Subject: Waitress-shaped food delivery robot for our rental fleet

Hello,

We rent serving robots to restaurants and want our own: a waitress-shaped food delivery robot with two trays and a lit face, which carries orders from the kitchen to the table on a marked route. Staff enter the table number. Guests take their food and send it back without touching it. We need about 300 a year.

Each tray carries 5 kg and takes two 230 mm plates side by side, with 150 mm glasses anywhere on it. The trays should stand between 600 and 1,150 mm above the floor. The robot travels at 0.7 m/s and works an eight-hour shift on one charge, moving for half of it.

Our sites are tight. It must pass a 700 mm gap, turn round in a 1.1 m aisle and stand no taller than 1.8 m. Two people lift it into a van, so 75 kg is the limit.

Some sites have 1:12 ramps. It must drive them loaded and stay put there with the power off, yet staff must be able to push it away when its battery is flat. After an emergency stop on a dry, level floor it should halt within 0.4 m. It must notice people in front of it. Floors are mopped during service.

The 30 mm magnetic floor strip and 125 kHz floor tags are already laid. Our chargers give 24 V at 4 A through a three-pole GX16 plug.

Rental units get knocked about. One technician must reach batteries, fuses and electronics on site with hand tools, leaving the upper body in place.

We aim at a factory cost of €3,500, with at most €60,000 of tooling. The maker builds shop fittings in sheet metal and sheet plastic. It has no laminating room, and nobody to hand-fit panels for hours.

Regards,
Fleet purchasing

The designer's answer:

## What the route and the guests ask

The parts add up to about 67 kg by my estimate, above the 60 kg I aim for, so I work with 67 + 10 = 77 kg.

- **Ramp:** 77 × 9.81 / 12 = 63 N along the slope.
- **Rack:** payload and rack weigh about 18 kg, 310 mm ahead of the column: 55 N m.
- **Misuse:** someone leans on a tray's front edge, 470 mm ahead. The robot goes over at about 340 N (estimate), so the structure must survive that.

## Layout choices

| Question | Chosen | Alternative, and why it loses |
|---|---|---|
| Where to drive | Two powered wheels 48 mm ahead of the column, four casters | Powered wheels in line with the rear casters, 188 mm behind the column: the tray corners sweep 1.41 m, and the aisle is 1.1 m |
| Wheel mounting | Sprung, 11 mm each way | Rigid: at a ramp's foot the drive wheels hang 173 × 251 / 424 / 12 = 8.5 mm clear |
| What carries the trays | Steel tubes inside the arms | A post from the base: the skirt's front could no longer come off forwards |
| Shells | Vacuum-formed ABS | Injection moulding: 17 ABS shapes share €60,000, about €3,500 each, too little for moulds of this size |

With the chosen axle the rack's corners sweep 0.99 m.

## Grip, drive and brakes

Each gear motor hangs on a 6 mm S355 swing arm, pivoted 125 mm ahead of the axle. A coil spring presses 207 mm behind the pivot. It gives 0.93 N/mm × 47 mm = 44 N, or 73 N at the wheel. With the drive's own 46 N, each wheel presses on the floor with about 120 N.

The pivot is only 38 mm above the floor, so a braking force takes 38/125 = 0.3 of itself off the wheel. Held facing down the ramp, the tyres need a friction of 63 / (240 − 19) = 0.29. A dry floor gives that easily, a wet one barely. On a mopped ramp it could slide, and the brakes' full 94 N on the way down ask even 94 / (240 − 28) = 0.44. So the springs must press harder, until it both holds and halts in wet-grip tests; the rear casters then carry less.

| | Needed | Given |
|---|---|---|
| Torque per wheel on the ramp | 63 × 0.0635 / 2 = 2.0 N m | 0.19 × 20 × 0.8 = 3 N m rated |
| Speed | 105 rpm | 150 rpm |
| Holding force | 63 N | 2 × 0.15 × 20 / 0.0635 = 94 N |
| Load on the gearhead shaft | 378 N, if the whole robot stood on both wheels | 450 N |

The 127 mm wheel therefore sits straight on the gearhead's shaft, with no bearings of its own.

The brakes are applied by springs, so a stopped or dead robot holds. A knob low in the back lifts both by cable: 8 mm of pull turns each 50 mm lever 9°. It needs no current, and its switch keeps the motor relays open.

## From tray to floor

Each arm is a 25 × 2 mm S355 tube (section modulus 770 mm³). Half the rack's moment gives 28 N m / 770 = 36 MPa. The full 340 N lean on one arm adds 340 × 470 / 770 = 208 MPa. On the present base the robot tips before the tube yields.

At the palm the load must pass a plastic shell. Aluminium sleeves, 13.5 mm long, stand on the tube's steel pad and carry the hand plate, so the screws never squeeze ABS.

The column is 40 × 40 × 3 mm box section. Its weakest places are the 20 mm cable ports, with about 3,000 mm³ left: (55 + 160) N m / 3,000 = 72 MPa. It stands on a 6 mm top deck, which eight hexagon posts and the middle deck tie to the 4 mm bottom plate.

## Skins that come off

Base, skirt, torso and head split into front and back, the arms into inner and outer halves, because a formed shell needs an open side. Arms and torso have 4° of draft, trays 3°. Printed strips line up the halves of base, torso, head and arms, and all but the arms' strips take the screws. Only the arms' bonded seams are filled and sanded by hand. Two bent aluminium ribs line up and hold the skirt. The neck is screwed to the torso alone and stops 5 mm under the head frame, so height errors in the frame don't reach its seam.

| Pieces | Material | Process |
|---|---|---|
| Body shells, belt, trays, face mask | ABS | Vacuum formed, trimmed |
| Visor | Smoked acrylic | Vacuum formed, routed |
| Seam and arm strips | PETG | Filament printed, no tool |
| Bottom plate, decks, battery pan | S235 | Laser cut, pan bent, powder coated |
| Column | S235 | Sawn, plates welded on |
| Arm tubes; swing arms | S355 | Tube bent; laser cut and bent |
| Side frames, hand plates, tray rims | Stainless 304 | Laser cut, bent, polished |
| Pivot forks | Aluminium 6061 | Milled, both ears reamed in one pass |
| Head frame, skirt ribs, controller panel, screen plate | Aluminium 5052 | Laser cut, all but the plate bent |
| Posts, spring guides | Free-cutting steel | Sawn or turned, tapped |

At 300 a year, laser-cut sheet needs no part-specific tool, and the tooling money goes to the shells.

## Bought parts, power and leads

Gear motors with brake and encoder, wheels, casters, batteries, screen and sensors are bought. The track sensor rides 25 mm above the floor, and a tag reader sits behind the axle. Three ultrasonic sensors at the hem and two photoelectric ones by the hands look ahead. A no-touch switch on the right side frame sends the robot home.

Two 12 V, 22 Ah batteries hold 528 Wh. A shift takes 4 h × 55 W + 4 h × 12 W = 268 Wh.

The stop button opens both relay coils and both brake coils, while the logic stays on. Split bushings grip the leads wherever they pass through the frame. Each motor's leads are tied to its can, with a loop for the springing. The rack's harness runs outside, with a plug at the belt and at each device.

## Building and opening it

Drives, casters and floor sensors go onto the bottom plate first, then decks, column, torso, arms, rack and head. Base, skirt and lower tray go on last, so they come off first. The service cover opens the way to controller, breaker and the fuses beside it. Screws from inside would shut the screen in behind the torso's shell, so it sits on a 2 mm plate that four screws hold from outside. A loop in its lead lets it come out far enough to be unplugged. Behind the backs of skirt and base the batteries slide out with their own fuses. With the lower tray removed, the fronts come off too.

## Check against the brief

| Target | Verdict |
|---|---|
| 5 kg per tray | Metal frame met; sag of the ABS trays to be tested |
| Two 230 mm plates | Met: mat 516 × 280 mm |
| 150 mm glasses | Met: 174 mm under the hands, the lowest place |
| Trays at 600 to 1,150 mm | Met: mats at 701 and 1,005 mm |
| 0.7 m/s | Met but for the way down ramps, at most 0.4 m/s: the wheels allow 1.0 m/s. Question to the buyer: is 0.4 m/s enough there, or must brakes and springs be stronger? |
| Eight-hour shift | Met on nominal capacity; aged batteries to be tested |
| 700 mm gap, 1.1 m aisle, 1.8 m height | Met: about 610 mm, 0.99 m, 1.6 m; gap and turn to be worked out for the larger base |
| 75 kg | 67 kg by estimate as drawn; not shown with the larger base, bumper and drop sensors, whose mass is to be worked out; to be weighed |
| Drive and hold on 1:12 | Met dry; missed on a mopped ramp until the springs press harder, how hard to be found in wet-grip tests |
| Halt within 0.4 m | Met by calculation: 0.7² × 77 / (2 × 94) = 0.20 m, about 0.25 m with the rotors' inertia |
| Push when flat | Brakes lift by cable; the push it takes, to be tested |
| Notice people ahead | Sensors to be tested; bumper missing |
| Return without touch | Met |
| Table number, lit face | Met: touch screen on the back, LED eyes behind the visor |
| Strip, tags, charger | Met: matching sensor, reader and GX16 socket |
| Mopped floors | Splash to be tested |
| Knocks in rental use | Missed: a push of 62 N at the shoulders lifts the rear casters; the base must grow |
| Service on site | Met for batteries, fuses, controller and driver boards and the screen; missed for the eyes' electronics, whose screws lie behind the head's shells, and for the stop and power buttons, whose nuts lie behind the torso's. The buttons must go on a plate screwed on from outside, with slack in their leads, like the screen. Question to the buyer: may the face come off to reach the eyes? |
| €3,500, €60,000 tooling | Not costed; served by forming, tool-free sheet parts and bought drives; parts, labour and forming tools must be priced before release |
| No laminating, no hours of hand-fitting | Nothing is laminated; the work on the arms' seams is to be timed on a first pair |

**Weak spots.** The casters stand as far out as they can swivel inside a compact base, and the trays reach well ahead of it. With the mass centre estimated at 61 mm ahead of the column, 755 × 0.160 − 240 × 0.173 = 79 N m keeps the rear casters down. A push of 79 / 1.27 = 62 N on the shoulders from behind lifts them, and a guest's weight on a tray tips the robot. From the side, 755 × 0.181 − 120 × (0.401 − 0.037) = 93 N m hold it, and 93 / 1.27 = 73 N lifts one side's casters. So the base must grow forwards and take the front casters along, and it must grow wider, so that the casters stand further apart; how far is to be worked out, with the harder springs, wheel travel, 700 mm gap, aisle and the strength of rack, arms and column, which then bear a heavier lean. With the full 340 N on one end of the lower tray, the side frame's bars reach about their yield and may stay slightly bent, so they must be made wider or thicker. Going down a ramp only 94 − 63 = 31 N is left for stopping, which takes over 0.6 m. A floor tag ahead of each ramp therefore tells the controller to go down at no more than 0.4 m/s: 0.4² × 77 × 1.25 / (2 × 31) = 0.25 m, rotors included, or 0.36 m if the brakes give a tenth less; to be tested on a ramp. From rest the casters climb an edge of only about 4 mm (estimate). There is no bumper, and no sensor behind or for drops, so routes must be marked, kept clear and away from stairs. It needs a front bumper that acts like the stop button and sensors that see a drop in time to halt; their places and reach are to be worked out with the larger base. As nothing looks behind, the controller never drives it backwards: it turns round instead.

**Open points.** The model below doesn't have these changes yet.

- They hold up its release: base, springs, side frames' bars, bumper, drop sensors and the buttons' plate.
- The buyer's answers on the face and on the speed down ramps, and the pricing, hold it up too.

design.py (build123d, millimetres) builds the pieces and their assembly, and ends with product, the parts list, where each made piece names the folder of its shop programs. Its other words: bodies: what moves as one, the first standing still; joins: how the copies of a body hold; joints: a tree, each at 0 in the pose drawn; stops: copies that meet at the end of a range; couples: gears, screws, belts and cables; rolls: how it runs on the floor; springs: their two ends; cables: drawn only; order: each copy with the way it comes from, and how far; show: about six seconds of the product at work; along: threaded on before the wire is fixed; carries: the load of its use; yearly: how many are made in a year; spec: the ratings, loads, sizes and flows of such a product; drives: what moves each axis; tools: tool points with their payload; unit: two parts of one bought reducer or screw. Part 1 of 4:

FILE: design.py
"""Waitress-shaped restaurant delivery robot. It drives toward -y; its own left is +x."""

import math
from functools import cache

from build123d import *


# ---------------------------------------------------------------- sizes: skin
WALL = 3
BOND = 0.2  # seam: formed shells come in halves
GLUE = 0.1
FAR = 2000
SIDES = (1, -1)  # left, right
FRONT_HALF, BACK_HALF = (-FAR, -BOND / 2), (BOND / 2, FAR)
# Rows: height, half width, depth ahead, depth behind, fullness (2 is an ellipse). Depths behind
BASE_ROWS = [(5, 305, 292, 268, 4.2), (80, 302, 281, 260, 3.6), (140, 295, 264, 249, 3.1), (200, 283, 242, 235, 2.7), (258, 268, 220, 220, 2.4), (285, 261, 213, 213, 2.4)]
SKIRT_ROWS = [(235, 277, 229, 229, 2.4), (258, 272, 224, 224, 2.4), (400, 239, 195, 198, 2.3), (555, 204, 165, 171, 2.3), (690, 168, 135, 142, 2.3),
              (830, 129, 104, 110, 2.3), (890, 111, 91, 95, 2.3), (915, 108, 88, 92, 2.3), (950, 106, 86, 90, 2.3)]
TORSO_ROWS = [(915, 103, 83, 87, 2.4), (955, 106, 86, 92, 2.4), (1010, 120, 101, 97, 2.6), (1062, 139, 123, 100, 2.9), (1114, 153, 147, 101, 3.1),
              (1134, 157, 147, 101, 3.2), (1180, 160, 117, 97, 3.4), (1243, 160, 74, 70, 4), (1260, 160, 62, 60, 4)]
YOKE_ROWS = [(1132, 190, 152, 96, 3.1), (1155, 187, 137, 92, 3.1), (1180, 184, 117, 88, 3.1), (1210, 179, 97, 82, 3.1), (1243, 172, 74.5, 70, 3),
             (1254, 168, 67, 64, 2.8), (1262, 158, 61, 59, 2.5), (1268, 128, 57, 56, 2.2),
             (1273, 88, 54, 54, 2), (1278, 61, 52, 52, 2), (1288, 50, 49, 49, 2), (1318, 46, 46, 46, 2)]
HEAD_ROWS = [(1284, 44, 60, 43, 2), (1296, 64, 82, 63, 2), (1310, 81, 97, 78, 2), (1336, 102, 114, 100, 2), (1375, 123, 129, 121, 2), (1414, 135, 136, 133, 2), (1460, 140, 138, 138, 2)]
# Rows down the arm: y, z, tilt, half width outward, half width inward, half depth, fullness
ARM_ROWS = [(0, 1212, 0, 38, 95, 50, 2.7), (0, 1160, 0, 38, 62, 48, 2.4), (0, 1085, 0, 37, 37, 43, 2.1), (0, 985, 0, 36, 36, 40, 2), (-5, 958, 22, 36, 36, 40, 2),
            (-19, 936, 45, 36, 36, 40, 2), (-41, 922, 68, 36, 36, 39, 2), (-68, 916, 90, 36, 36, 38, 2), (-115, 908, 90, 34, 34, 32, 2), (-155, 902, 90, 31, 31, 25, 2.1),
            (-180, 900, 90, 30, 30, 23, 2.3), (-225, 900, 90, 37, 37, 25, 2.6), (-297, 900, 90, 38, 38, 25, 2.6)]
HEIGHT, SHOULDER_DOME, FINGER_DOME = 1600, 51, 26
BASE_BOTTOM, BASE_TOP, BASE_EDGE = 25, 272, 8
BASE_OPENING, BASE_SEAM_Y = (430, 350, 145), 60  # its back comes off for the batteries, its front for the drives
HEM_Z, HEM_WAVE, HEM_LOBE = 262, 3, 54
BELT_BOTTOM, BELT_TOP, BELT_GAP, EDGE = 892, 932, 0.7, 6
SKIRT_TOP = BELT_BOTTOM - BELT_GAP
BELT_OPENING, BELT_PORT_Z = (80, 80, 8), 911
TORSO_TOP, TORSO_DRAFT, SHOULDER_X, BACK_Y = 1243, 4, 160, 84.6
DART_Z, DART_BEARING, DART_SPREAD, DART_RISE = (940, 1120, 1165), 35, 18, 6  # two ridges from the waist to the bust: foot, peak and end; degrees from ahead
ARM_PORT_D, ARM_PORT_Z = 54, 1227  # open at the top, so that the arms drop in
NECKLINE, NECKLINE_Z = (93, -71, -138, 11), 1144  # seen from above: half width at y, its tip, the tip's radius
NECK_TOP, CHIN_Z, HEAD_BACK_Y = 1306, 1296, 130
NECK_OPENING, NECK_FLOAT = 70, 5  # the neck sits on the torso, and is free round the neck plate and under the head frame
NAPE_STRIP, NAPE_SCREW, BIB_STRIP, BIB_Z, BIB_SCREW_Z = (120, 32, 10), (45, 1250), (60, 44, 11), 1162, 1170
ARM_X, ARM_GAP, ARM_SEAM, ARM_DRAFT = 198, 1.5, (-0.1, 0.05), 4
ARM_STRIP_W, ARM_STRIP_T, ARM_STRIP_Z, SADDLE_Z, SADDLE_H, SADDLE_WALL = 18, 2, 985, 1143, 15, 4
VISOR_T, VISOR_HALF, VISOR_BROW, VISOR_TEMPLE, VISOR_CHIN, VISOR_CORNER = 1.6, 133, 1511, 1501, 1357, 24
FACE_WINDOW, MASK_T, EYE_OPENING = (190, 104, 34), 1.6, 80
VISOR_LIFT = 2 * GLUE + MASK_T
EYE_X, EYE_Z, EYE_A, EYE_B, EYE_LINE, DOT_PITCH, DOTS, PUPIL_SHIFT, PUPIL_R = 46, 1438, 39, 34, 7, 5, 16, (5, 5), 10
EYE_Y, EYE_TURN, MATRIX, MATRIX_SCREWS = -106, 20, (88, 96, 6), [(0, -44), (0, 44)]
HEM_PORT_X, HEM_PORT_Z, HEM_PORT_D = (-140, 0, 140), 285, 21
GRILLE_Z, GRILLE_D, GRILLE_T, GRILLE_WALL, GRILLE_SEAT, GRILLE_SPIGOT, GRILLE_RIM, SPEAKER_PCD = 172, 90, 6, 2, 76, 4.5, (70, 1.5), 68
HATCH_Z, HATCH, HATCH_OPENING, HATCH_SCREWS = 395, (232, 186), (180, 158, 15), (208, 120)
SOCKET_Z, SOCKET_D, SOCKET_L, CHARGE_PLUG_L, RACK_PLUG_THREAD, RACK_PLUG_L = 150, 16, 18, 12, 14, 28
SCREEN_Z, SCREEN, VESA, SCREEN_PORT_D = 1112, (190, 120, 20), 75, 20
SCREEN_PLATE, SCREEN_PLATE_T, SCREEN_EAR, SCREEN_FIXING, SCREEN_HEAD_ROOM = (146, 100), 2, (12, 144), 134, 9  # the screen's own screw heads lie in the shell's holes
BUTTON_X, BUTTON_Z, STOP_D, POWER_D, STOP_TRAVEL = 32, 1010, 22, 19, 4
BASE_SEAM_Z, SKIRT_SEAM_Z, TORSO_SEAM_Z, HEAD_SEAM_Z = (50, 200), (360, 558, 812), (960, 1040), (1360, 1500)
STRIP_W, STRIP_T, STRIP_CORNER, BASE_STRIP_Z, TORSO_STRIP_Z, HEAD_STRIP_Z = 30, 4, 8, (BASE_BOTTOM, 250), (936, 1196), (1320, FAR)
FIXING_PLATE, FIXING_HOLE, SEAM_HOLE, INSERT = (32, 16, 3), 9, 8, (4, 4)
RIB_T, RIB_R, RIB_LINE, RIB_FOOT_X, RIB_SCREW_Z = 3, 4, [(262.8, 273.5), (196.5, 565), (126.6, 820)], 228, 862
SLOT_W, SLOT_PLAY = 5, 5  # slots for M4 take up the frame's scatter in height
WRIST_PAD_R, PAD_BORE, PAD_GAP, PAD_T, WRIST_Y = 19.5, 24, 1, 10, -184

# ---------------------------------------------------------------- sizes: rack
TRAY, TRAY_FACET, TRAY_Y, TRAY_Z, TRAY_DRAFT = (534, 298, 31, 8), 15, -320, (696, 1000), 3
TRAY_SCREWS = [(s * 215, y) for s in SIDES for y in (120, -30)]
TRAY_SLEEVE_D, TRAY_SLEEVE_FLANGE, TRAY_HOLE, MAT_HOLE = 7, 14, 8, 15
RIM_T, RIM_H, RIM_Z = 1, 23, 5
MAT, MAT_T, MAT_MESH, MAT_PITCH = (516, 280, 18), 2, 12, 20
RACK_T, RACK_R, FRAME_X, FLANGE_X = 4, 4, 269, 200
FRAME_BACK, FRAME_FRONT, FRAME_STRIP = -180, -400, (718, 968)
BAR_Y, BAR_SPAN, BAR_W, BAR_SLANT, WINDOW_Z = -218, 100, 22, 30, (730, 872)
PALM_Z, HAND_PLATE_X, HAND_PLATE_Y = 926, 124, (-315, -180)
HAND_SCREW_Y, HAND_SCREW_Z, HAND_FLANGE_TOP = (-195, -230, -265, -300), 980, 990
PALM_SCREWS = [(x, y) for x in (-17, 17) for y in (-230, -282)]
BEAM_X, BEAM_Y, BEAM_Z, BEAM_D = 141, -280, 903, 18
WAVE_Z, WAVE_BOX, WAVE_SCREWS = 920, (76, 76, 22), [(-22, -16), (22, -16)]
WAVE_OUTLET, WAVE_OUTLET_D, WAVE_TAIL, BEAM_TAIL = (0, -16), 10, 5, 42  # each sensor ends in an M8 connector
M8_D, M8_L, SENSOR_PLUG = 8, 7, (10, 15, 24)  # IEC 61076-2-104; the angled plug: across, to its elbow, its tail
AERIAL_Y, AERIAL_Z = -380, 980
SMA_D, SMA_PITCH, SMA_L, SMA_GRIP, AERIAL_PLUG_L = 6.35, 25.4 / 36, 13, 5, 20  # SMA bulkhead jack, 1/4-36 UNS

# ---------------------------------------------------------------- sizes: chassis and frame
PLATE, PLATE_Y, PLATE_Z, PLATE_T = (580, 514, 155), -11, 80, 4
PLATE_TOP = PLATE_Z + PLATE_T
DRIVE_WINDOW, PIVOT_SLOT = (534, 132), (68, 146)  # a wheel slides off its shaft inside the window
DECK, DECK_T, DECK_WINDOW, DECK_WINDOW_Y = (480, 400, 170), 3, (160, 130, 20), -50
DECK_TOP = BASE_TOP - WALL
DECK_Z = DECK_TOP - DECK_T
POST_AF, POST_STUD, UPPER_POST, POST_TAP = 16, 16, 97, 18
LOWER_POST = DECK_Z - PLATE_TOP
POST_X, POST_Y = 110, (-155, 82)  # near the casters, so that the bottom plate is hardly bent
POSTS = [(s * POST_X, y) for s in SIDES for y in POST_Y]
TOP_DECK_Z, TOP_DECK_T = DECK_TOP + UPPER_POST, 6
RIB_FEET = [(s * RIB_FOOT_X, 0) for s in SIDES]
COVER_SCREWS = RIB_FEET + [(s * x, y) for x, y in ((60, -188), (213, 97), (60, 188)) for s in SIDES]
CASTERS = [(s * x, y) for x, y in ((166, -236), (208, 188)) for s in SIDES]  # as far out as they can swivel inside the base
CASTER_PLATE, CASTER_HOLES, CASTER_WHEEL, CASTER_W, CASTER_TRAIL = 50, 38, 50, 20, 15
CASTER_TURNS = (15, -15, 45, 45)  # the front plates follow the base's wall; the rear ones stand cornerwise, so that their nuts clear the battery pan
BATTERY, BATTERY_X, BATTERY_Y, WELL, POLE_D, POLE_H = (181, 77, 167), 91, 134, (24, 24, 16), 12, 6
POLE = ((BATTERY[0] - WELL[0]) / 2, (BATTERY[1] - WELL[1]) / 2, BATTERY[2] - WELL[2])
POLE_TAP, POLE_BOLT_L, LUG_T, LUG_W, LUG_REACH, LUG_DROP = 10, 8, 1, 6, 16, 8  # M5 terminals; a lug turns down over the case's edge
BOOT_D, BOOT_H, BOOT_WALL, BOOT_BORE = 20, 15, 2, POLE_D - 0.4  # a boot is drawn unstretched
FUSE_HOLDER, FUSE_DROP = (12, 16, 36), 25
BATTERY_SOCKET, BATTERY_SOCKET_AT, SOCKET_EAR, BATTERY_PLUG, PLUG_DEPTH = (28, 34, 18), (232, 112), 20, (24, 30, 12), 12
PAN, PAN_T, PAN_LIP, STRAP_X, STRAP_W, STRAP_T = (369, 80), 1.5, 9, 80, 25, 1.5  # the pan takes cases up to 183 x 79
STRAP_Y, STRAP_SLOT = PAN[1] / 2 + 2, (STRAP_W + 6, 5)
BATTERY_Z = PLATE_TOP + PAN_T
TRACK_Y, READER_Y, SENSOR_Z, BRACKET, BRACKET_T, BRACKET_HOLES = -215, 50, 25, (80, 24, 57), 2, 56
TRACK_SENSOR, TAG_READER = (180, 25, 20), (80, 50, 20)
BUSHING_HOLE, BUSHING_HEAD, BUSHING_L = 20, 4, 10
PLATE_PORTS = {"track": (65, TRACK_Y - 13), "tag": (0, READER_Y + 25)}
DECK_PORTS = {"front": (0, -148), "left": (60, 45), "right": (-60, 45), "left motor": (150, -95), "right motor": (-150, -95), "left battery": (180, 62), "right battery": (-180, 62),
              "release": (140, 62), "charge": (-140, 62), "speakers": (-105, 10)}
COLUMN, COLUMN_WALL, COLUMN_R, LOOM_HOLE = 40, 3, 6, 30
FOOT, FOOT_HOLES, FRAME_T = 120, 90, 6
COLUMN_Z, COLUMN_TOP = TOP_DECK_Z + TOP_DECK_T + FRAME_T, 1194
COLUMN_PORT_Z = (890, 1020, 1110)  # rack leads ahead; buttons and screen behind
WAIST_PLATE, WAIST_T, STAY_X, STAY_Y = (150, 140, 45), 4, 25, 58
WAIST_PLAY, WAIST_CORNER, WAIST_PIN = 0.8, 4, (4, 10)  # passes box section to EN 10219; the plate is welded lying on two pins, against the column's back
WAIST_Z = BELT_TOP - WALL - WAIST_T
STAY, STAY_T, STAY_HOLE = (70, 34, 33), 4, 23
CAP, CAP_HOLES, NECK_HOLE, BUSHING_ROOM = 72, 54, BUSHING_HOLE, 24
SHOULDER_BAR, SHOULDER_T = (240, 80), 8
SHOULDER_TOP = COLUMN_TOP + FRAME_T + SHOULDER_T
NECK_D, NECK_PLATE_D, NECK_PLATE_T, NECK_HOLES = 30, 64, 4, 36
HEAD_FRAME_Z = NECK_TOP + NECK_FLOAT
NECK_PLATE_Z = HEAD_FRAME_Z - NECK_PLATE_T
TUBE_D, TUBE_WALL, TUBE_BEND, TUBE_START, TUBE_END, FOREARM_Z = 25, 2, 60, 66, -284, 900
SADDLE_SLOT, FLANGE, FLANGE_ROOT = 20, (76, 68, 6), 42
SADDLE_RISE = math.sqrt(TUBE_D**2 - SADDLE_SLOT**2) / 2  # the tube's axis above the slot's edges
TUBE_Z = SHOULDER_TOP + FRAME_T + SADDLE_RISE
SHOULDER_SCREWS = [(x, y) for x in (70, 106) for y in (-24, 24)]
PALM_PAD_T = 5
PALM_PAD_TOP = FOREARM_Z + SADDLE_RISE + PALM_PAD_T
SLEEVE_D, SLEEVE_L = 10, PALM_Z - PALM_PAD_TOP
HEAD_FRAME_T, HEAD_FRAME_R, HEAD_FRAME_W, HEAD_FRAME_FOOT = 5, 8, 60, 38
FACE_Y, HEAD_SCREW_Z, HEAD_SCREW_PITCH = -56, 1464, 36
HANGER_T, HANGER_RISE, HANGER_FLANGE, HANGER_FINGER, HANGER_SCREW = 2, 58, (48, 19), 24, (14, 46)  # heights are from the eyes' middle

# ---------------------------------------------------------------- sizes: drive
TRACK, WHEEL_D, WHEEL_W, TYRE_T = 440, 127, 30, 10
AXLE_Y, AXLE_Z = -48, WHEEL_D / 2  # the axle lies under the loaded centre of mass, so that the springs lift the body without pitching it
# 90 mm gearhead face (5GU): four M6 on 104, offset 18, boss 34 x 7, shaft 15 x 38. Its ball bearings carry the wheel
RATIO, GEAR_X, GEARHEAD, GEAR_L, GEAR_OFFSET, GEAR_PCD, GEAR_BOSS = 20, 196, 90, 60, 18, 104, (34, 7)
SHAFT_D, SHAFT_L, SHAFT_SHOULDER, SHAFT_TAP = 15, 38, (20, 8), 16
KEY_W, KEY_L, KEY_DEPTH, KEY_AT = 5, 25, 3, 23  # DIN 6885 A
MOTOR_D, MOTOR_L, MOTOR_FLANGE, BRAKE_D, BRAKE_L, ENCODER_D, ENCODER_L = 80, 84, 8, 56, 24, 40, 14
MOTOR_X, MOTOR_Z = GEAR_X - GEAR_L, AXLE_Z + GEAR_OFFSET
BRAKE_X = MOTOR_X - MOTOR_FLANGE - MOTOR_L
OUTLET_X, OUTLET = 56, (14, 6, 6)  # the motor's lead leaves along its can
LEVER_L, LEVER_AT, LEVER_W, LEVER_T, LEVER_PIN, LEVER_ROOM = 50, 18, 10, 2, 4, 2  # the brake's hand release
HUB_END, WHEEL_WASHER = (TRACK + WHEEL_W) / 2, (24, 6.4, 2)
# The pivot is low and far ahead, so that a braking force takes only 0.3 of itself off the wheel. The wheel travels 11 each way; the foot of a 1:12 ramp asks 8.5
SWING_T, SWING_R, SWING, PIVOT_AHEAD, SPRING_BEHIND, PIVOT_Z = 6, 10, 5, 125, 82, 38
PIVOT_Y, SPRING_Y = AXLE_Y - PIVOT_AHEAD, AXLE_Y + SPRING_BEHIND
PIVOT_X, PIVOT_TUBE, PIN_D, BUSH = GEAR_X + SWING_T / 2, (22, 16, 63), 12, (22, 2, 10)
PIN_L, PIN_PLAY = 100, 0.02  # h8 in H7
BLOCK, BLOCK_PIN, BLOCK_HOLES, BLOCK_TAP, BLOCK_BRIDGE, BLOCK_CORNER, BLOCK_LEAD = (16, 36, 56), PLATE_Z - PIVOT_Z, 20, 14, 12, 8.5, 0.8  # BLOCK is one ear
BLOCK_GAP = PIVOT_TUBE[2] + 2 * BUSH[1] + 0.4
BLOCK_EARS = [s * (BLOCK_GAP + BLOCK[0]) / 2 for s in SIDES]
TAB_Z, TAB_W, TAB_END, TAB_SLOT, SPRING_X = 110, 46, 254, (28, 12), 232
SPRING_D, SPRING_WIRE, SPRING_COILS, SPRING_FREE, SPRING_L = 36, 2.5, 11, 127, 80  # 44 N fitted: 120 N on the wheel with the drive's weight, 98 N in a dip of 8
SPRING_Z = TAB_Z + SWING_T
GUIDE_D, GUIDE_L, GUIDE_TAP, TOMMY_D, TOMMY_Z = 10, SPRING_Z + SPRING_L - PLATE_TOP, 14, 3.5, 42
CAP_D, CAP_T, CAP_PILOT, CAP_SLEEVE, CAP_BORE, BUMP_T, BUMP_GAP = 38, 5, (30, 4), 17, 10.2, 4, 19
CAP_L = SPRING_L - BUMP_GAP - BUMP_T
BUFFER = (22, 8)

# ---------------------------------------------------------------- sizes: electrics
PCB_T, BOARD_CORNER, STANDOFF_L = 1.6, 3, 10
BOARD_Z = DECK_Z + STANDOFF_L
SHELF_Z = TOP_DECK_Z + TOP_DECK_T
PANEL_W, PANEL_H, PANEL_T, PANEL_Y, PANEL_FOOT, PANEL_ROOF = 180, 126, 2, 66, 34, 22
PANEL_SCREWS = [(x, PANEL_Y + PANEL_FOOT - 8) for x in (-70, 0, 70)]
CONTROLLER, CONTROLLER_Z = (170, 100), SHELF_Z + PANEL_H / 2
CONTROLLER_HOLES = [(x, y) for x in (-80, 0, 80) for y in (-45, 45)]
PLUGS = {"supply": (-68, 42), "stop": (-56, 42), "relays": (-40, 42), "charge": (-24, 42), "right beam": (-12, 42), "screen": (12, 42), "eyes": (26, 42), "wave": (39, 42),
         "left beam": (50.5, 42), "button": (65, 42), "right brake": (-68, -42), "right hem": (-54, -42), "tag": (-36, -42), "middle hem": (-15, -42), "track": (20, -42),
         "release": (38, -42), "left hem": (54, -42), "left brake": (68, -42),
         "left drive": (77, 24), "left encoder": (77, 2), "radio": (77, -20), "right drive": (-77, 24), "right encoder": (-77, 2), "voice": (-77, -20)}
DRIVER, DRIVER_X, DRIVER_Y = (70, 100), 167, -15
DRIVER_HOLES = [(x, y) for x in (-30, 30) for y in (-45, 45)]
DRIVER_PLUGS = {"supply": (-14, 42), "motor": (12, -42), "signal": (14, 43)}
EYE_BOARD = (90, 70)
EYE_BOARD_HOLES = [(x, y) for x in (-40, 40) for y in (-30, 30)]
EYE_BOARD_Y = FACE_Y - STANDOFF_L
EYE_PLUGS = {"supply": (-24, -28), "left": (24, 28), "right": (-24, 28)}
MODULE, MODULE_X, MODULE_EAR = (44, 34, 18), 95, 27
RAIL_Y, RAIL_L, RAIL_H, RAIL_SCREW = 133, 180, 7.5, 83  # top-hat rail TS 35
RAIL_X = {"Logic fuse": [71], "Breaker": [57], "Plus terminal": [38], "Motor relay": [19, 0], "Precharge resistor": [-19], "Minus terminal": [-38], "Charge fuse": [-57],
          "Sense fuse": [-71]}
UNIT, UNIT_SHOULDER, UNIT_POLE, FUSE_TERMINAL_W = (18, 80, 62), 42, 31, 8
RELEASE_X, RELEASE_Y, RELEASE_Z, RELEASE_PORT_D = DECK_PORTS["release"][0], 140, 303, 32
RELEASE_D, RELEASE_L, RELEASE_THREAD, RELEASE_TAIL, RELEASE_ROD, RELEASE_TRAVEL = 26, 60, 22, 34, 32, 8
RELEASE_BRACKET, RELEASE_BRACKET_T = (40, 30), 3
RELEASE_SCREWS = [(RELEASE_X + s * 12, RELEASE_Y - 20) for s in SIDES]
# Split strain-relief bushings: hole, leads' diameter, number of leads
GRIPS = {"Bushing": (BUSHING_HOLE, 3, 1), "Twin bushing": (BUSHING_HOLE, 3, 2), "Quad bushing": (BUSHING_HOLE, 3, 4), "Large bushing": (BUSHING_HOLE, 5, 1),
         "Large twin bushing": (BUSHING_HOLE, 4, 2), "Loom bushing": (LOOM_HOLE, 3, 8)}
TIE_HOLE, TIE_LOOP, TIE_W, TIE_T, TIE_DROP, MOTOR_TIE_X = 6.4, 6.5, 4.8, 1.2, 8, 76
BARB = 0.4
DECK_TIES = {"hem": (-30, -80, 180), "floor": (30, -80, 180), "left": (100, 50, -90), "right": (-100, 50, 90)}  # x, y, turn
MOTOR_LEADS = {"motor": (0, 5), "brake": (5, 3), "encoder": (-5, 3)}  # on the can: how far behind its top, diameter

# ---------------------------------------------------------------- sizes: metric threads
CLEAR = {3: 3.4, 4: 4.5, 5: 5.5, 6: 6.6, 8: 9}
PITCH = {3: 0.5, 4: 0.7, 5: 0.8, 6: 1, 8: 1.25}
TAP_DRILL = {3: 2.5, 4: 3.3, 5: 4.2, 6: 5, 8: 6.8}
CLINCH = {3: (4.2, 6.3), 4: (5.4, 7.9), 5: (6.4, 8.7)}  # hole and body of clinch nuts
SUNK_RATIO = 2.24  # head to thread, ISO 10642
SUNK_HEAD = 3 * SUNK_RATIO

UP, DOWN, AHEAD, BEHIND = (0, 0, 1), (0, 0, -1), (0, -1, 0), (0, 1, 0)
ON_FLOOR, HANGING = (Align.CENTER, Align.CENTER, Align.MIN), (Align.CENTER, Align.CENTER, Align.MAX)


# ---------------------------------------------------------------- drawing aids
def sin(degrees):
    return math.sin(math.radians(degrees))


def cos(degrees):
    return math.cos(math.radians(degrees))


def square(pitch, x=0, y=0):
    """Four points on a square about (x, y)."""
    return [(x + u * pitch / 2, y + v * pitch / 2) for u in SIDES for v in SIDES]


def circle(diameter, count, start=0):
    return [(diameter / 2 * cos(start + 360 * k / count), diameter / 2 * sin(start + 360 * k / count)) for k in range(count)]


def room(x=(-FAR, FAR), y=(-FAR, FAR), z=(-FAR, FAR)):
    return Solid.make_box(x[1] - x[0], y[1] - y[0], z[1] - z[0], Plane(origin=(x[0], y[0], z[0])))


def at(x, y, z, way=UP):
    """A place whose z axis points along way."""
    return Location(Plane((x, y, z), x_dir=(0, 0, 1) if way[0] else (1, 0, 0), z_dir=way))


def eased(rows, step):
    """Rows at even steps, on curves that pass through the given ones and never overshoot them."""
    gaps = [max(abs(v - u) for u, v in zip(a, b)) for a, b in zip(rows, rows[1:])]
    rates = [[(v - u) / h for u, v in zip(a, b)] for a, b, h in zip(rows, rows[1:], gaps)]
    slopes = [rates[0], *([2 * p * q / (p + q) if p * q > 0 else 0 for p, q in zip(a, b)] for a, b in zip(rates, rates[1:])), rates[-1]]
    out, count = [], round(sum(gaps) / step)
    for i in range(count + 1):
        s, k = i * sum(gaps) / count, 0
        while k < len(gaps) - 1 and s > gaps[k]:
            s, k = s - gaps[k], k + 1
        t, h = s / gaps[k], gaps[k]
        out.append([(1 + 2 * t) * (1 - t) ** 2 * a + t * (1 - t) ** 2 * h * p + t * t * (3 - 2 * t) * b + t * t * (t - 1) * h * q
                    for a, b, p, q in zip(rows[k], rows[k + 1], slopes[k], slopes[k + 1])])
    return out


def section(x, y, z, tilt, left, right, ahead, behind, fullness, count=32, draft=(0, 0)):
    """Points round one rounded section, which is widest on its own axes. draft: of the sides, and of front and back."""
    points = []
    for k in range(count):
        angle = 45 + 360 * k / count
        r = (abs(cos(angle)) ** fullness + abs(sin(angle)) ** fullness) ** (-1 / fullness)
        u, v = r * cos(angle), r * sin(angle)
        across = u * (left + right) / 2 + u * u * (left - right) / 2
        deep = v * (behind + ahead) / 2 + v * v * (behind - ahead) / 2
        across, deep = across - u * abs(deep) * sin(draft[0]), deep - v * abs(across) * sin(draft[1])
        points.append(Vector(x + across, y + deep * cos(tilt), z - deep * sin(tilt)))
    return points


def skin(sections, inset=0):
    """A smooth solid through rising sections, its surface moved inward by inset."""
    last, wires = len(sections) - 1, []
    for i, ring in enumerate(sections):
        below, above, n = sections[max(i - 1, 0)], sections[min(i + 1, last)], len(ring)
        points = [p - (ring[(k + 1) % n] - ring[k - 1]).cross(above[k] - below[k]).normalized() * inset for k, p in enumerate(ring)]
        if i in (0, last):
            axis, middle = (ring[n // 4] - ring[0]).cross(ring[n // 2] - ring[0]).normalized(), sum(points, Vector()) / n
            points = [p - axis * (p - middle).dot(axis) for p in points]
        wires.append(Wire(Edge.make_spline(points, periodic=True, parameters=list(range(n + 1)))))
    return Solid.make_loft(wires)


def upright(rows, step, inset, draft=0):
    return skin([section(0, 0, z, 0, half, half, ahead, behind, n, draft=(draft, 0)) for z, half, ahead, behind, n in eased(rows, step)], inset)


def topped(body, z, radius):
    """The body closed by a flat top with a round edge."""
    lower = (body & room(z=(0, z))).solid()
    return lower.fillet(radius, lower.faces().sort_by(Axis.Z)[-1].edges())


def strip_face(points, thickness, radius):
    """The section of a bent strip: points lie on its middle line, radius is the inside one."""
    points, sides = [Vector(p) for p in points], []
    ways = [(b - a).normalized() for a, b in zip(points, points[1:])]
    for offset in (thickness / 2, -thickness / 2):
        normals = [Vector(-w.Y, w.X) * offset for w in ways]
        here, edges = points[0] + normals[0], []
        for k, corner in enumerate(points[1:-1]):
            turn = math.atan2(ways[k].cross(ways[k + 1]).Z, ways[k].dot(ways[k + 1]))
            back = (radius + thickness / 2) * math.tan(abs(turn) / 2)
            start, end = corner - ways[k] * back + normals[k], corner + ways[k + 1] * back + normals[k + 1]
            edges += [Edge.make_line(here, start), Edge.make_tangent_arc(start, ways[k], end)]
            here = end
        sides.append(edges + [Edge.make_line(here, points[-1] + normals[-1])])
    ends = [Edge.make_line(sides[0][k] @ t, sides[1][k] @ t) for k, t in ((0, 0), (-1, 1))]
    face = Face(Wire(sides[0] + sides[1] + ends))
    return face if face.normal_at().Z > 0 else -face


def on_skin(body, start, way):
    """Where a line from inside leaves the body: z points outward, x lies level."""
    point, normal = max(body.find_intersection_points(Axis(start, way)), key=lambda hit: hit[0].dot(Vector(way)))
    return Location(Plane(point, x_dir=Vector(UP).cross(normal), z_dir=normal))


def seated(body, place, points, touch=max):
    """The place, moved along its z until a face with these points touches the body: max from outside, min from inside."""
    plane, points = Plane(place), [Vector(p) for p in points]
    hits = [on_skin(body, plane.from_local_coords((p.X, p.Y, -20)), plane.z_dir).position for p in points]
    return place * Pos(0, 0, touch(plane.to_local_coords(hit).Z - p.Z for hit, p in zip(hits, points)))


# ---------------------------------------------------------------- outer bodies
@cache
def base_body(inset):
    return topped(upright(BASE_ROWS, 28, inset), BASE_TOP - inset, BASE_EDGE - inset)


@cache
def skirt_body(inset):
    return upright(SKIRT_ROWS, 24, inset)


@cache
def belt_body(inset):
    return topped(skirt_body(inset - WALL - BOND), BELT_TOP - inset, EDGE - inset)


def darted(point):
    """A point of the bodice, raised where it lies on one of the two ridges under the bust."""
    foot, peak, end = DART_Z
    along = min((point.Z - foot) / (peak - foot), (end - point.Z) / (end - peak))
    across = 1 - abs(math.degrees(math.atan2(abs(point.X), -point.Y)) - DART_BEARING) / DART_SPREAD
    return point + Vector(point.X, point.Y).normalized() * DART_RISE * max(along, 0) * max(across, 0)


@cache
def torso_body(inset):
    sections = [section(0, 0, z, 0, half, half, ahead, behind, n, draft=(TORSO_DRAFT, 0)) for z, half, ahead, behind, n in eased(TORSO_ROWS, 13)]
    return (skin([[darted(point) for point in ring] for ring in sections], inset) & room(y=(-FAR, BACK_Y - inset))).solid()


@cache
def yoke_body(inset):
    return topped(upright(YOKE_ROWS, 7, inset), NECK_TOP - inset, EDGE - inset)


@cache
def head_body(inset):
    z, half, ahead, behind, n = HEAD_ROWS[-1]
    crown = [(z + (HEIGHT - z) * sin(a), half * cos(a), ahead * cos(a), behind * cos(a), n) for a in (15, 30, 45, 60, 75, 88)]
    return (upright(HEAD_ROWS + crown, 14, inset) & room(y=(-FAR, HEAD_BACK_Y - inset))).solid()


@cache
def arm_body(inset):
    """The left arm with its hand, about its parting plane x = 0."""
    def dome(row, dy, dz):
        y, z, tilt, outward, inward, deep, n = row
        return [(y + dy * sin(a), z + dz * sin(a), tilt, outward * cos(a), inward * cos(a), deep * cos(a), n) for a in (20, 40, 60, 80)]

    rows = dome(ARM_ROWS[0], 0, SHOULDER_DOME)[::-1] + ARM_ROWS + dome(ARM_ROWS[-1], -FINGER_DOME, 0)
    return skin([section(0, y, z, tilt, outward, inward, deep, deep, n, draft=(0, ARM_DRAFT)) for y, z, tilt, outward, inward, deep, n in eased(rows[::-1], 13)], inset)


# ---------------------------------------------------------------- places on the skin
def along_seam(body, heights, y=0):
    """Countersunk heads just behind both side seams, nowhere proud of the skin; left first."""
    return [seated(body(0), on_skin(body(0), (0, y + SEAM_HOLE, z), (s, 0, 0)), circle(SUNK_HEAD, 4), min) for s in SIDES for z in heights]


def on_rib(s, y, z):
    """A place on the outer face of the left (1) or right (-1) skirt rib."""
    low, high = next((Vector(a), Vector(b)) for a, b in zip(RIB_LINE, RIB_LINE[1:]) if z < b[1])
    point, out = low + (high - low) * ((z - low.Y) / (high.Y - low.Y)), Vector(s * (high.Y - low.Y), 0, low.X - high.X)
    return Location(Plane((s * point.X, y, z), x_dir=(0, s, 0), z_dir=out)) * Pos(0, 0, RIB_T / 2)


HEM_PORTS = [seated(skirt_body(0), on_skin(skirt_body(0), (x, 0, HEM_PORT_Z), AHEAD), circle(HEM_PORT_D, 8)) for x in HEM_PORT_X]
GRILLES = [seated(base_body(0), on_skin(base_body(0), (0, 0, GRILLE_Z), (s, 0, 0)), circle(GRILLE_SEAT, 12)) for s in SIDES]
SOCKET = on_skin(base_body(0), (0, 0, SOCKET_Z), BEHIND)
EYES = [Pos(s * EYE_X, EYE_Y, EYE_Z) * Rot(0, 0, s * EYE_TURN) * at(0, 0, 0, AHEAD) for s in SIDES]
MATRIX_HOLES = [place * Pos(p) for place in EYES for p in MATRIX_SCREWS]
HANGER_HOLES = [at(s * HANGER_SCREW[0], FACE_Y - HEAD_FRAME_T, EYE_Z + HANGER_SCREW[1], AHEAD) for s in SIDES]
RIB_NUTS = [on_rib(s, SEAM_HOLE, z) for s in SIDES for z in SKIRT_SEAM_Z]
SUNK_HOLES = {"base back": along_seam(base_body, BASE_SEAM_Z, BASE_SEAM_Y), "skirt back": [seated(skirt_body(0), place, circle(SUNK_HEAD, 4), min) for place in RIB_NUTS],
              "torso back": along_seam(torso_body, TORSO_SEAM_Z), "head back": along_seam(head_body, HEAD_SEAM_Z),
              "neck": [seated(yoke_body(0), on_skin(yoke_body(0), start, way), circle(SUNK_HEAD, 4), min)
                       for start, way in [((s * NAPE_SCREW[0], 0, NAPE_SCREW[1]), BEHIND) for s in SIDES] + [((0, 0, BIB_SCREW_Z), AHEAD)]]}
INSERTS = {shell.split()[0]: [place * Pos(0, 0, -WALL - BOND) for place in SUNK_HOLES[shell]] for shell in ("base back", "torso back", "head back", "neck")}
NAPE_PLACE, BIB_PLACE = (on_skin(yoke_body(0), (0, 0, z), way) for z, way in ((TORSO_TOP, BEHIND), (BIB_Z, AHEAD)))
FIXING_FACE = [(u * FIXING_PLATE[0] / 2, v * FIXING_PLATE[1] / 2) for u in (-1, 0.25, 1) for v in (-1, 0, 1)]
HATCH_PLATES = [seated(skirt_body(WALL), on_skin(skirt_body(WALL), (u * HATCH_SCREWS[0] / 2, 0, HATCH_Z + v * HATCH_SCREWS[1] / 2), BEHIND)
                       * Rot(0, 0, 90 * v) * Pos(-FIXING_HOLE, 0, 0), FIXING_FACE, min) for u in SIDES for v in SIDES]
HATCH_HOLES = [seated(skirt_body(-BOND - WALL), place * Pos(FIXING_HOLE, 0, 0), circle(5.7, 6)) for place in HATCH_PLATES]
ARM_PORTS = [at(s * SHOULDER_X, 0, ARM_PORT_Z, (s, 0, 0)) for s in SIDES]
BELT_PORT = seated(belt_body(0), on_skin(belt_body(0), (0, 0, BELT_PORT_Z), AHEAD), circle(SOCKET_D + 4, 8))
STAY_HOLES, STAY_SLOTS = ([at(s * STAY_X, BACK_Y, z, BEHIND) for s in SIDES] for z in (BELT_TOP + STAY_HOLE, SHOULDER_TOP + STAY_T - STAY_HOLE))
SCREEN_PLACE = at(0, BACK_Y, SCREEN_Z, BEHIND)
SCREEN_HOLES = [SCREEN_PLACE * Pos(p) for p in square(SCREEN_FIXING)]
SCREEN_FIXINGS = [SCREEN_PLACE * Pos(x - math.copysign(FIXING_HOLE, x), y, -WALL) * Rot(0, 0, 90 - math.copysign(90, x)) for x, y in square(SCREEN_FIXING)]
STOP_PLACE, POWER_PLACE = (at(s * BUTTON_X, BACK_Y, BUTTON_Z, BEHIND) for s in SIDES)
HEAD_HOLES = [at(x, HEAD_BACK_Y, z, BEHIND) for x, z in square(HEAD_SCREW_PITCH, 0, HEAD_SCREW_Z)]
BELT_HOLES = [(s * STAY_X, v * STAY_Y) for v in SIDES for s in SIDES]

# Jig-drilled holes of each shell: place, diameter
SHELL_HOLES = {
    "base": [(p, GRILLE_SEAT) for p in GRILLES],
    "base back": [(SOCKET, SOCKET_D + 0.5)],
    "skirt front": [(p, HEM_PORT_D) for p in HEM_PORTS],
    "skirt back": [(p * Pos(0, 0, -WALL), CLEAR[3]) for p in HATCH_HOLES],
    "hatch": [(p, CLEAR[3]) for p in HATCH_HOLES],
    "belt": [(BELT_PORT, SOCKET_D + 0.5)],
    "torso front": [(p, ARM_PORT_D) for p in ARM_PORTS],
    "torso back": [(p, ARM_PORT_D) for p in ARM_PORTS] + [(p, CLEAR[4]) for p in STAY_HOLES]
    + [(p, CLEAR[3]) for p in SCREEN_HOLES] + [(SCREEN_PLACE * Pos(q), SCREEN_HEAD_ROOM) for q in square(VESA)]
    + [(SCREEN_PLACE, SCREEN_PORT_D), (STOP_PLACE, STOP_D + 0.5), (POWER_PLACE, POWER_D + 0.5)],
    "yoke": [(at(0, 0, NECK_TOP), NECK_OPENING)],
    "head back": [(p, CLEAR[4]) for p in HEAD_HOLES],
}
HOLE_REACH = 11  # each way from the outer face


def drill_shell(holes, countersunk=()):
    for place, diameter in holes:
        add(place * Solid.make_cylinder(diameter / 2, 2 * HOLE_REACH, Plane.XY.offset(-HOLE_REACH)), mode=Mode.SUBTRACT)
    for place in countersunk:
        add(place * Rot(0, 0, 20) * turned([(0, -2 * WALL), (CLEAR[3], -2 * WALL), (CLEAR[3], (CLEAR[3] - SUNK_HEAD) / 2), (SUNK_HEAD + 2, 1), (0, 1)]), mode=Mode.SUBTRACT)


def hollow(body, kept, outer=0, wall=WALL):
    """What lies in the kept room of a body's wall."""
    return (body(outer) & kept) - body(outer + wall)


# ---------------------------------------------------------------- shells
def base_part(ys):
    with BuildPart() as part:
        add(hollow(base_body, room(y=[BASE_SEAM_Y + y for y in ys], z=(BASE_BOTTOM, FAR))))
        with BuildSketch(Plane.XY.offset(BASE_TOP)):
            RectangleRounded(*BASE_OPENING)
            with Locations(*COVER_SCREWS):
                Circle(CLEAR[4] / 2)
        extrude(amount=2 * WALL, both=True, mode=Mode.SUBTRACT)
    return part.part


def make_base_cover():
    with BuildPart() as part:
        add(base_part(FRONT_HALF))
        drill_shell(SHELL_HOLES["base"])
    return part.part


def make_base_back():  # comes off after the skirt's back
    with BuildPart() as part:
        add(base_part(BACK_HALF))
        drill_shell(SHELL_HOLES["base back"], SUNK_HOLES["base back"])
    return part.part


def hem_arcs():
    """The hem's wave as seen from ahead: start, middle and end of each lobe."""
    return [[((k + u / 2) * HEM_LOBE, HEM_Z - (u == 0) * HEM_WAVE * (-1) ** k) for u in (-1, 0, 1)] for k in range(-5, 6)]


def skirt_half(ys):
    """It ends under the belt, so that it comes straight off."""
    arcs = hem_arcs()
    with BuildPart() as part:
        add(hollow(skirt_body, room(y=ys, z=(HEM_Z - 4 * HEM_WAVE, SKIRT_TOP))))
        with BuildSketch(Plane.XZ):
            with BuildLine():
                for arc in arcs:
                    ThreePointArc(*arc)
                Polyline(arcs[-1][-1], (arcs[-1][-1][0], 0), (arcs[0][0][0], 0), arcs[0][0])
            make_face()
        extrude(amount=300, both=True, mode=Mode.SUBTRACT)
    return part.part


def make_skirt_front():
    with BuildPart() as part:
        add(skirt_half(FRONT_HALF))
        drill_shell(SHELL_HOLES["skirt front"])
    return part.part


def make_skirt_back():
    with BuildPart() as part:
        add(skirt_half(BACK_HALF))
        with BuildSketch(Plane.XZ):  # the way to controller, breaker and fuses, and the brake release's port
            with Locations((0, HATCH_Z)):
                RectangleRounded(*HATCH_OPENING)
            with Locations((RELEASE_X, RELEASE_Z)):
                Circle(RELEASE_PORT_D / 2)
        extrude(amount=-300, mode=Mode.SUBTRACT)
        drill_shell(SHELL_HOLES["skirt back"], SUNK_HOLES["skirt back"])
    return part.part


def make_service_cover():
    width, height = HATCH
    with BuildPart() as part:
        add(hollow(skirt_body, room((-width / 2, width / 2), (0, FAR), (HATCH_Z - height / 2, HATCH_Z + height / 2)), -BOND - WALL))
        drill_shell(SHELL_HOLES["hatch"])
    return part.part


def make_belt():
    """Lies on the waist plate, and overhangs the skirt's top edge."""
    with BuildPart() as part:
        add(hollow(belt_body, room(z=(BELT_BOTTOM, FAR))))
        with BuildSketch(Plane.XY.offset(BELT_TOP)):
            RectangleRounded(*BELT_OPENING)
            with Locations(*BELT_HOLES):
                Circle(CLEAR[4] / 2)
        extrude(amount=2 * WALL, both=True, mode=Mode.SUBTRACT)
        drill_shell(SHELL_HOLES["belt"])
    return part.part


def neckline(gap):
    """The V of the seam between bodice and neck, seen from above."""
    half, y, tip, radius = NECKLINE
    with BuildSketch(Plane.XY.offset(NECKLINE_Z)) as wedge:
        Polygon((0, tip), *[(s * 1.5 * half, tip + 1.5 * (y - tip)) for s in SIDES], align=None)
        fillet(wedge.vertices().sort_by(Axis.Y)[0], radius)
        if gap:
            offset(amount=gap, kind=Kind.INTERSECTION)
    return wedge.sketch.face()


def make_torso_front():
    """The bodice, with its crease at the bust and a ridge from each end of it to the waist."""
    with BuildPart() as part:
        add(hollow(torso_body, room(y=FRONT_HALF, z=(BELT_TOP + BOND, TORSO_TOP))))
        extrude(neckline(BOND), FAR, dir=UP, mode=Mode.SUBTRACT)
        drill_shell(SHELL_HOLES["torso front"])
    return part.part


def make_torso_back():  # with a flat for the screen and buttons
    with BuildPart() as part:
        add(hollow(torso_body, room(y=BACK_HALF, z=(BELT_TOP + BOND, TORSO_TOP))))
        with BuildSketch(*[Plane(place) for place in STAY_SLOTS]):
            SlotCenterToCenter(SLOT_PLAY, SLOT_W, rotation=90)
        extrude(amount=2 * WALL, both=True, mode=Mode.SUBTRACT)
        drill_shell(SHELL_HOLES["torso back"], SUNK_HOLES["torso back"])
    return part.part


def make_neck():
    """Neck and shoulder tops. It goes on after the arms, covers their screws, and is screwed to the torso alone; its top stands inside the head."""
    with BuildPart() as part:
        add(room(x=(-SHOULDER_X, SHOULDER_X), z=(TORSO_TOP + BOND, FAR)))
        extrude(neckline(0), NECK_TOP - NECKLINE_Z, dir=UP)
        add(yoke_body(0), mode=Mode.INTERSECT)
        add(yoke_body(WALL), mode=Mode.SUBTRACT)
        drill_shell(SHELL_HOLES["yoke"], SUNK_HOLES["neck"])
    return part.part


def make_head_front():
    with BuildPart() as part:
        add(hollow(head_body, room(y=FRONT_HALF, z=(CHIN_Z, FAR))))
        with BuildSketch(Plane.XZ):
            with Locations((0, EYE_Z)):
                RectangleRounded(*FACE_WINDOW)
        extrude(amount=200, mode=Mode.SUBTRACT)
    return part.part


def make_head_back():  # with a flat for its screws
    with BuildPart() as part:
        add(hollow(head_body, room(y=BACK_HALF, z=(CHIN_Z, FAR))))
        drill_shell(SHELL_HOLES["head back"], SUNK_HOLES["head back"])
    return part.part


def visor_outline():
    with BuildSketch(mode=Mode.PRIVATE) as outline:
        with BuildLine():
            ThreePointArc((-VISOR_HALF, VISOR_TEMPLE), (0, VISOR_BROW), (VISOR_HALF, VISOR_TEMPLE))
            ThreePointArc((VISOR_HALF, VISOR_TEMPLE), (0, VISOR_CHIN), (-VISOR_HALF, VISOR_TEMPLE))
        make_face()
        fillet(outline.vertices(), VISOR_CORNER)
    return outline.face()


def visor_layer(outer, wall):
    """A skin over the face, cut to the visor's outline."""
    return hollow(head_body, Solid.extrude(Plane.XZ.offset(20) * visor_outline(), (0, -130, 0)), outer, wall)


def make_visor():
    """One unbroken pane of smoked acrylic, through which the eyes glow."""
    with BuildPart() as part:
        add(visor_layer(-VISOR_LIFT - VISOR_T, VISOR_T))
    return part.part


def make_face_mask():  # blacks out the head behind the visor, but for the eyes
    with BuildPart() as part:
        add(visor_layer(-GLUE - MASK_T, MASK_T))
        with BuildSketch(Plane.XZ):
            with Locations(*[(s * EYE_X, EYE_Z) for s in SIDES]):
                Circle(EYE_OPENING / 2)
        extrude(amount=200, mode=Mode.SUBTRACT)
    return part.part


def turned(profile):
    """A solid of revolution about z, from (diameter, z) corners."""
    return Solid.revolve(Face(Wire.make_polygon([(d / 2, 0, z) for d, z in profile])), 360, Axis.Z)


def arm_holes(half):
    """The palm's holes in the outer (1) or inner (-1) half of the left arm."""
    return [(at(x, y, PALM_Z - 2), SLEEVE_D + 0.5) for x, y in PALM_SCREWS if x * half > 0]


@cache
def arm_half(half):
    """The halves are bonded on their strips; the seam is then filled and sanded flush, and the arm painted as one."""
    with BuildPart() as part:
        add(hollow(arm_body, room(x=(ARM_SEAM[1], FAR) if half > 0 else (SHOULDER_X + ARM_GAP - ARM_X, ARM_SEAM[0]))))
        drill_shell(arm_holes(half))
    return part.part


def mirrored(piece):
    with BuildPart() as part:
        add(piece)
        mirror(about=Plane.YZ, mode=Mode.REPLACE)
    return part.part


def make_left_arm_outer():
    return arm_half(1)


def make_left_arm_inner():
    return arm_half(-1)


def make_right_arm_outer():
    return mirrored(arm_half(1))


def make_right_arm_inner():
    return mirrored(arm_half(-1))


@cache
def arm_strip(zs, saddles):  # lies under the arm's seam, and lines up both halves; its saddles are bonded to the tube
    radius = TUBE_D / 2 + GLUE
    roof = [(radius * cos(45), radius * sin(45)), (radius, radius * math.tan(math.pi / 8))]  # prints without support
    with BuildPart() as part:
        add(room(x=(-ARM_STRIP_W / 2, ARM_STRIP_W / 2), z=zs))
        add(arm_body(WALL + GLUE + ARM_STRIP_T), mode=Mode.SUBTRACT)
        with BuildSketch(*[Plane.XY.offset(z) for z in saddles]):
            Rectangle(ARM_STRIP_W, FAR)
            Circle(radius + SADDLE_WALL)
            with Locations((-ARM_STRIP_W / 2, 0)):
                Rectangle(FAR, FAR, align=(Align.MAX, Align.CENTER), mode=Mode.SUBTRACT)
            SlotCenterPoint((-radius, 0), (0, 0), 2 * radius, mode=Mode.SUBTRACT)
            Polygon((0, 0), *[(x, s * y) for s in SIDES[::-1] for x, y in roof[::-s]], align=None, mode=Mode.SUBTRACT)
        extrude(amount=SADDLE_H)
        add(arm_body(WALL + GLUE), mode=Mode.INTERSECT)
    return part.part


def make_left_arm_strip():
    """Holds the shell fast at the shoulder and above the elbow."""
    return arm_strip((ARM_STRIP_Z + 1, FAR), (ARM_STRIP_Z + 1, SADDLE_Z))


def make_right_arm_strip():
    return mirrored(make_left_arm_strip())


def make_forearm_strip():
    """The same in both arms."""
    return arm_strip((0, ARM_STRIP_Z), (ARM_STRIP_Z - SADDLE_H,))


def make_wrist_pad():  # foam between forearm strip and tube, drawn unsqueezed
    with BuildPart() as part:
        with BuildSketch():
            Circle(WRIST_PAD_R)
            Circle(PAD_BORE / 2, mode=Mode.SUBTRACT)
            with Locations((PAD_GAP, 0)):
                Rectangle(WRIST_PAD_R, 2 * WRIST_PAD_R, align=(Align.MIN, Align.CENTER), mode=Mode.INTERSECT)
        extrude(amount=PAD_T)
    return part.part


def make_fixing_plate():  # tapped M3; its screw holds it on its shell's hole while it is bonded
    with BuildPart() as part:
        with BuildSketch():
            RectangleRounded(*FIXING_PLATE[:2], 2)
            with Locations((FIXING_HOLE, 0)):
                Circle(1.5, mode=Mode.SUBTRACT)
        extrude(amount=-FIXING_PLATE[2])
    return part.part

def seam_strip(body, shell, xs, y, zs):  # bonded half under a front shell; the back one lies on its other half, screwed to its inserts
    with BuildPart() as part:
        band = room(xs, (y - STRIP_W / 2, y + STRIP_W / 2), zs)
        add(hollow(body, band.fillet(STRIP_CORNER, band.edges().filter_by(Axis.X)), WALL + GLUE, STRIP_T))
        drill_shell([(place, INSERT[0]) for place in INSERTS[shell]])
    return part.part


def make_left_base_strip():
    return seam_strip(base_body, "base", (0, FAR), BASE_SEAM_Y, BASE_STRIP_Z)


def make_right_base_strip():
    return mirrored(make_left_base_strip())


def make_left_torso_strip():
    return seam_strip(torso_body, "torso", (0, FAR), 0, TORSO_STRIP_Z)


def make_right_torso_strip():
    return mirrored(make_left_torso_strip())


def make_head_strip():
    return seam_strip(head_body, "head", (-FAR, FAR), 0, HEAD_STRIP_Z)


def neck_strip(place, size, under_neck):  # bonded under the torso's edge; the neck lies on the rest of it, screwed to its inserts
    width, length, depth = size
    with BuildPart() as part:
        with BuildSketch(Plane.XY.offset(-depth)):
            RectangleRounded(width, length, STRIP_CORNER)
        block = place * extrude(amount=2 * depth, mode=Mode.PRIVATE)
        add([place.inverse() * half.solid() for half in ((block - under_neck) & torso_body(WALL + GLUE), block & under_neck & yoke_body(WALL + GLUE))])
        drill_shell([(place.inverse() * insert, INSERT[0]) for insert in INSERTS["neck"]])
    return part.part


def make_nape_strip():
    return neck_strip(NAPE_PLACE, NAPE_STRIP, room(z=(TORSO_TOP + GLUE, FAR)))


def make_bib_strip():
    return neck_strip(BIB_PLACE, BIB_STRIP, Solid.extrude(Pos(0, 0, -NECKLINE_Z) * neckline(GLUE), (0, 0, FAR)))


def make_skirt_rib():  # backs a side seam, and ties the skirt to the middle deck and the column; holes for either side
    leg = (COLUMN + RIB_T) / 2
    line = [(RIB_FOOT_X - 10, RIB_LINE[0][1]), *RIB_LINE, (leg, RIB_LINE[-1][1]), (leg, RIB_SCREW_Z + 12)]
    with BuildPart() as part:
        extrude(Plane.XZ * strip_face(line, RIB_T, RIB_R), STRIP_W / 2, both=True)
        drill_shell([(on_rib(1, v * SEAM_HOLE, z), CLINCH[3][0]) for v in SIDES for z in SKIRT_SEAM_Z] + [(at(RIB_FOOT_X, 0, BASE_TOP), CLEAR[5])])
        with BuildSketch(Plane.YZ.offset(leg)):
            with Locations(*[(v * SEAM_HOLE, RIB_SCREW_Z) for v in SIDES]):
                SlotCenterToCenter(SLOT_PLAY, CLEAR[4], rotation=90)
        extrude(amount=RIB_T, both=True, mode=Mode.SUBTRACT)
    return part.part


# ---------------------------------------------------------------- rack
def facet(grown):
    """The leg of a tray's cut corner, on an outline so far outside the tray."""
    return TRAY_FACET + grown * (2 - math.sqrt(2))


@cache
def tray_body(inset):
    length, depth, height, corner = TRAY
    with BuildPart() as part:
        for z in (inset, height + 10):
            grown = (z - RIM_Z - RIM_H) * math.tan(math.radians(TRAY_DRAFT)) - inset
            with BuildSketch(Plane.XY.offset(z)) as outline:
                Rectangle(length + 2 * grown, depth + 2 * grown)
                chamfer(outline.vertices(), facet(grown))
                fillet(outline.vertices(), corner + grown)
        loft(ruled=True)
        fillet(part.faces().sort_by(Axis.Z)[0].edges(), EDGE - inset)
    return part.part


TRAY_HOLES = [(at(x, y, 0, DOWN), TRAY_HOLE) for x, y in TRAY_SCREWS]


def make_tray():
    with BuildPart() as part:
        add(hollow(tray_body, room(z=(-1, TRAY[2]))))
        drill_shell(TRAY_HOLES)
    return part.part


def make_tray_rim():
    """Half of the bright band round a tray; the halves butt at the middle of its short sides."""
    x, y, leg = (TRAY[0] + BOND + RIM_T) / 2, (TRAY[1] + BOND + RIM_T) / 2, facet((BOND + RIM_T) / 2)
    side = [(x - leg, -y), (x, leg - y), (x, -0.1)]
    with BuildPart() as part:
        extrude(strip_face([(-u, v) for u, v in side[::-1]] + side, RIM_T, TRAY[3]), RIM_H)
    return part.part


def make_tray_sleeve():  # stands on the side frame, so that the screw clamps steel alone; its flange keeps the tray down, flush with the mat
    head, top = 4 * SUNK_RATIO, WALL + MAT_T
    with BuildPart() as part:
        add(turned([(CLEAR[4], 0), (TRAY_SLEEVE_D - 0.6, 0), (TRAY_SLEEVE_D, 0.3), (TRAY_SLEEVE_D, WALL), (TRAY_SLEEVE_FLANGE, WALL), (TRAY_SLEEVE_FLANGE, top - 0.3),
                    (TRAY_SLEEVE_FLANGE - 0.6, top), (head, top), (CLEAR[4], top - (head - CLEAR[4]) / 2)]))
    return part.part


def mat_meshes():
    grid = [(i * MAT_PITCH, j * MAT_PITCH) for i in range(-12, 13) for j in range(-6, 7)]
    return [p for p in grid if all(math.dist(p, q) > MAT_PITCH for q in TRAY_SCREWS)]


def make_tray_mat():
    """Anti-slip grid mat, with a hole round each sleeve."""
    with BuildPart() as part:
        with BuildSketch():
            RectangleRounded(*MAT)
            with Locations(*mat_meshes()):
                Rectangle(MAT_MESH, MAT_MESH, mode=Mode.SUBTRACT)
            with Locations(*TRAY_SCREWS):
                Circle(MAT_HOLE / 2, mode=Mode.SUBTRACT)
        extrude(amount=MAT_T)
    return part.part


def bar_y(z, across=0):
    """The slanted bars' rear edge at a height, or a line so much further ahead."""
    return BAR_Y - across - (FRAME_STRIP[1] - z) * math.tan(math.radians(BAR_SLANT))


WAVE_PLACE = Location(Plane((-FRAME_X - RACK_T, bar_y(WAVE_Z, BAR_SPAN / 2), WAVE_Z), x_dir=(0, -cos(BAR_SLANT), sin(BAR_SLANT)), z_dir=(-1, 0, 0)))


def side_frame(holes):
    """A channel whose flanges carry both trays; its web is cut to two slanted bars."""
    low, high = TRAY_Z[0] - RACK_T / 2, TRAY_Z[1] - RACK_T / 2
    web, (foot, head) = FRAME_X + RACK_T / 2, FRAME_STRIP
    with BuildPart() as part:
        extrude(Plane.XZ * strip_face([(FLANGE_X, low), (web, low), (web, high), (FLANGE_X, high)], RACK_T, RACK_R), 500, dir=AHEAD)
        with BuildSketch(Plane.YZ) as outline:
            Polygon((bar_y(foot, BAR_SPAN), low - 5), (FRAME_BACK, low - 5), (FRAME_BACK, foot), (bar_y(foot), foot), (bar_y(head), head), (FRAME_BACK, head), (FRAME_BACK, high + 5),
                    (FRAME_FRONT, high + 5), (FRAME_FRONT, head), (bar_y(head, BAR_SPAN), head), (bar_y(foot, BAR_SPAN), foot), align=None)
            Polygon(*[(bar_y(WINDOW_Z[k], across), WINDOW_Z[k]) for k, across in ((0, BAR_SPAN - BAR_W), (0, BAR_W), (1, BAR_W), (1, BAR_SPAN - BAR_W))], align=None, mode=Mode.SUBTRACT)
            fillet(outline.vertices().filter_by_position(Axis.Y, foot - 1, head + 1), 4)
            for y, z, diameter in holes + [(y, HAND_SCREW_Z, 4) for y in HAND_SCREW_Y]:
                with Locations((y, z)):
                    Circle(diameter / 2, mode=Mode.SUBTRACT)
        extrude(amount=300, mode=Mode.INTERSECT)
        with BuildSketch():
            with Locations(*[(x, TRAY_Y + y) for x, y in TRAY_SCREWS if x > 0]):
                Circle(2)
        extrude(amount=FAR, mode=Mode.SUBTRACT)
        with BuildSketch(Plane.XY.offset(head)):  # a driver's way to the palm screws
            with Locations(*[(ARM_X + x, y) for x, y in PALM_SCREWS if x > 0]):
                Circle(5.5)
        extrude(amount=FAR, mode=Mode.SUBTRACT)
    return part.part


def make_left_side_frame():
    return side_frame([(AERIAL_Y, AERIAL_Z, CLEAR[6])])


def make_right_side_frame():
    points = [((WAVE_PLACE * Pos(p)).position, CLEAR[4]) for p in WAVE_SCREWS] + [((WAVE_PLACE * Pos(WAVE_OUTLET)).position, WAVE_OUTLET_D + 0.5)]
    return mirrored(side_frame([(p.Y, p.Z, diameter) for p, diameter in points]))
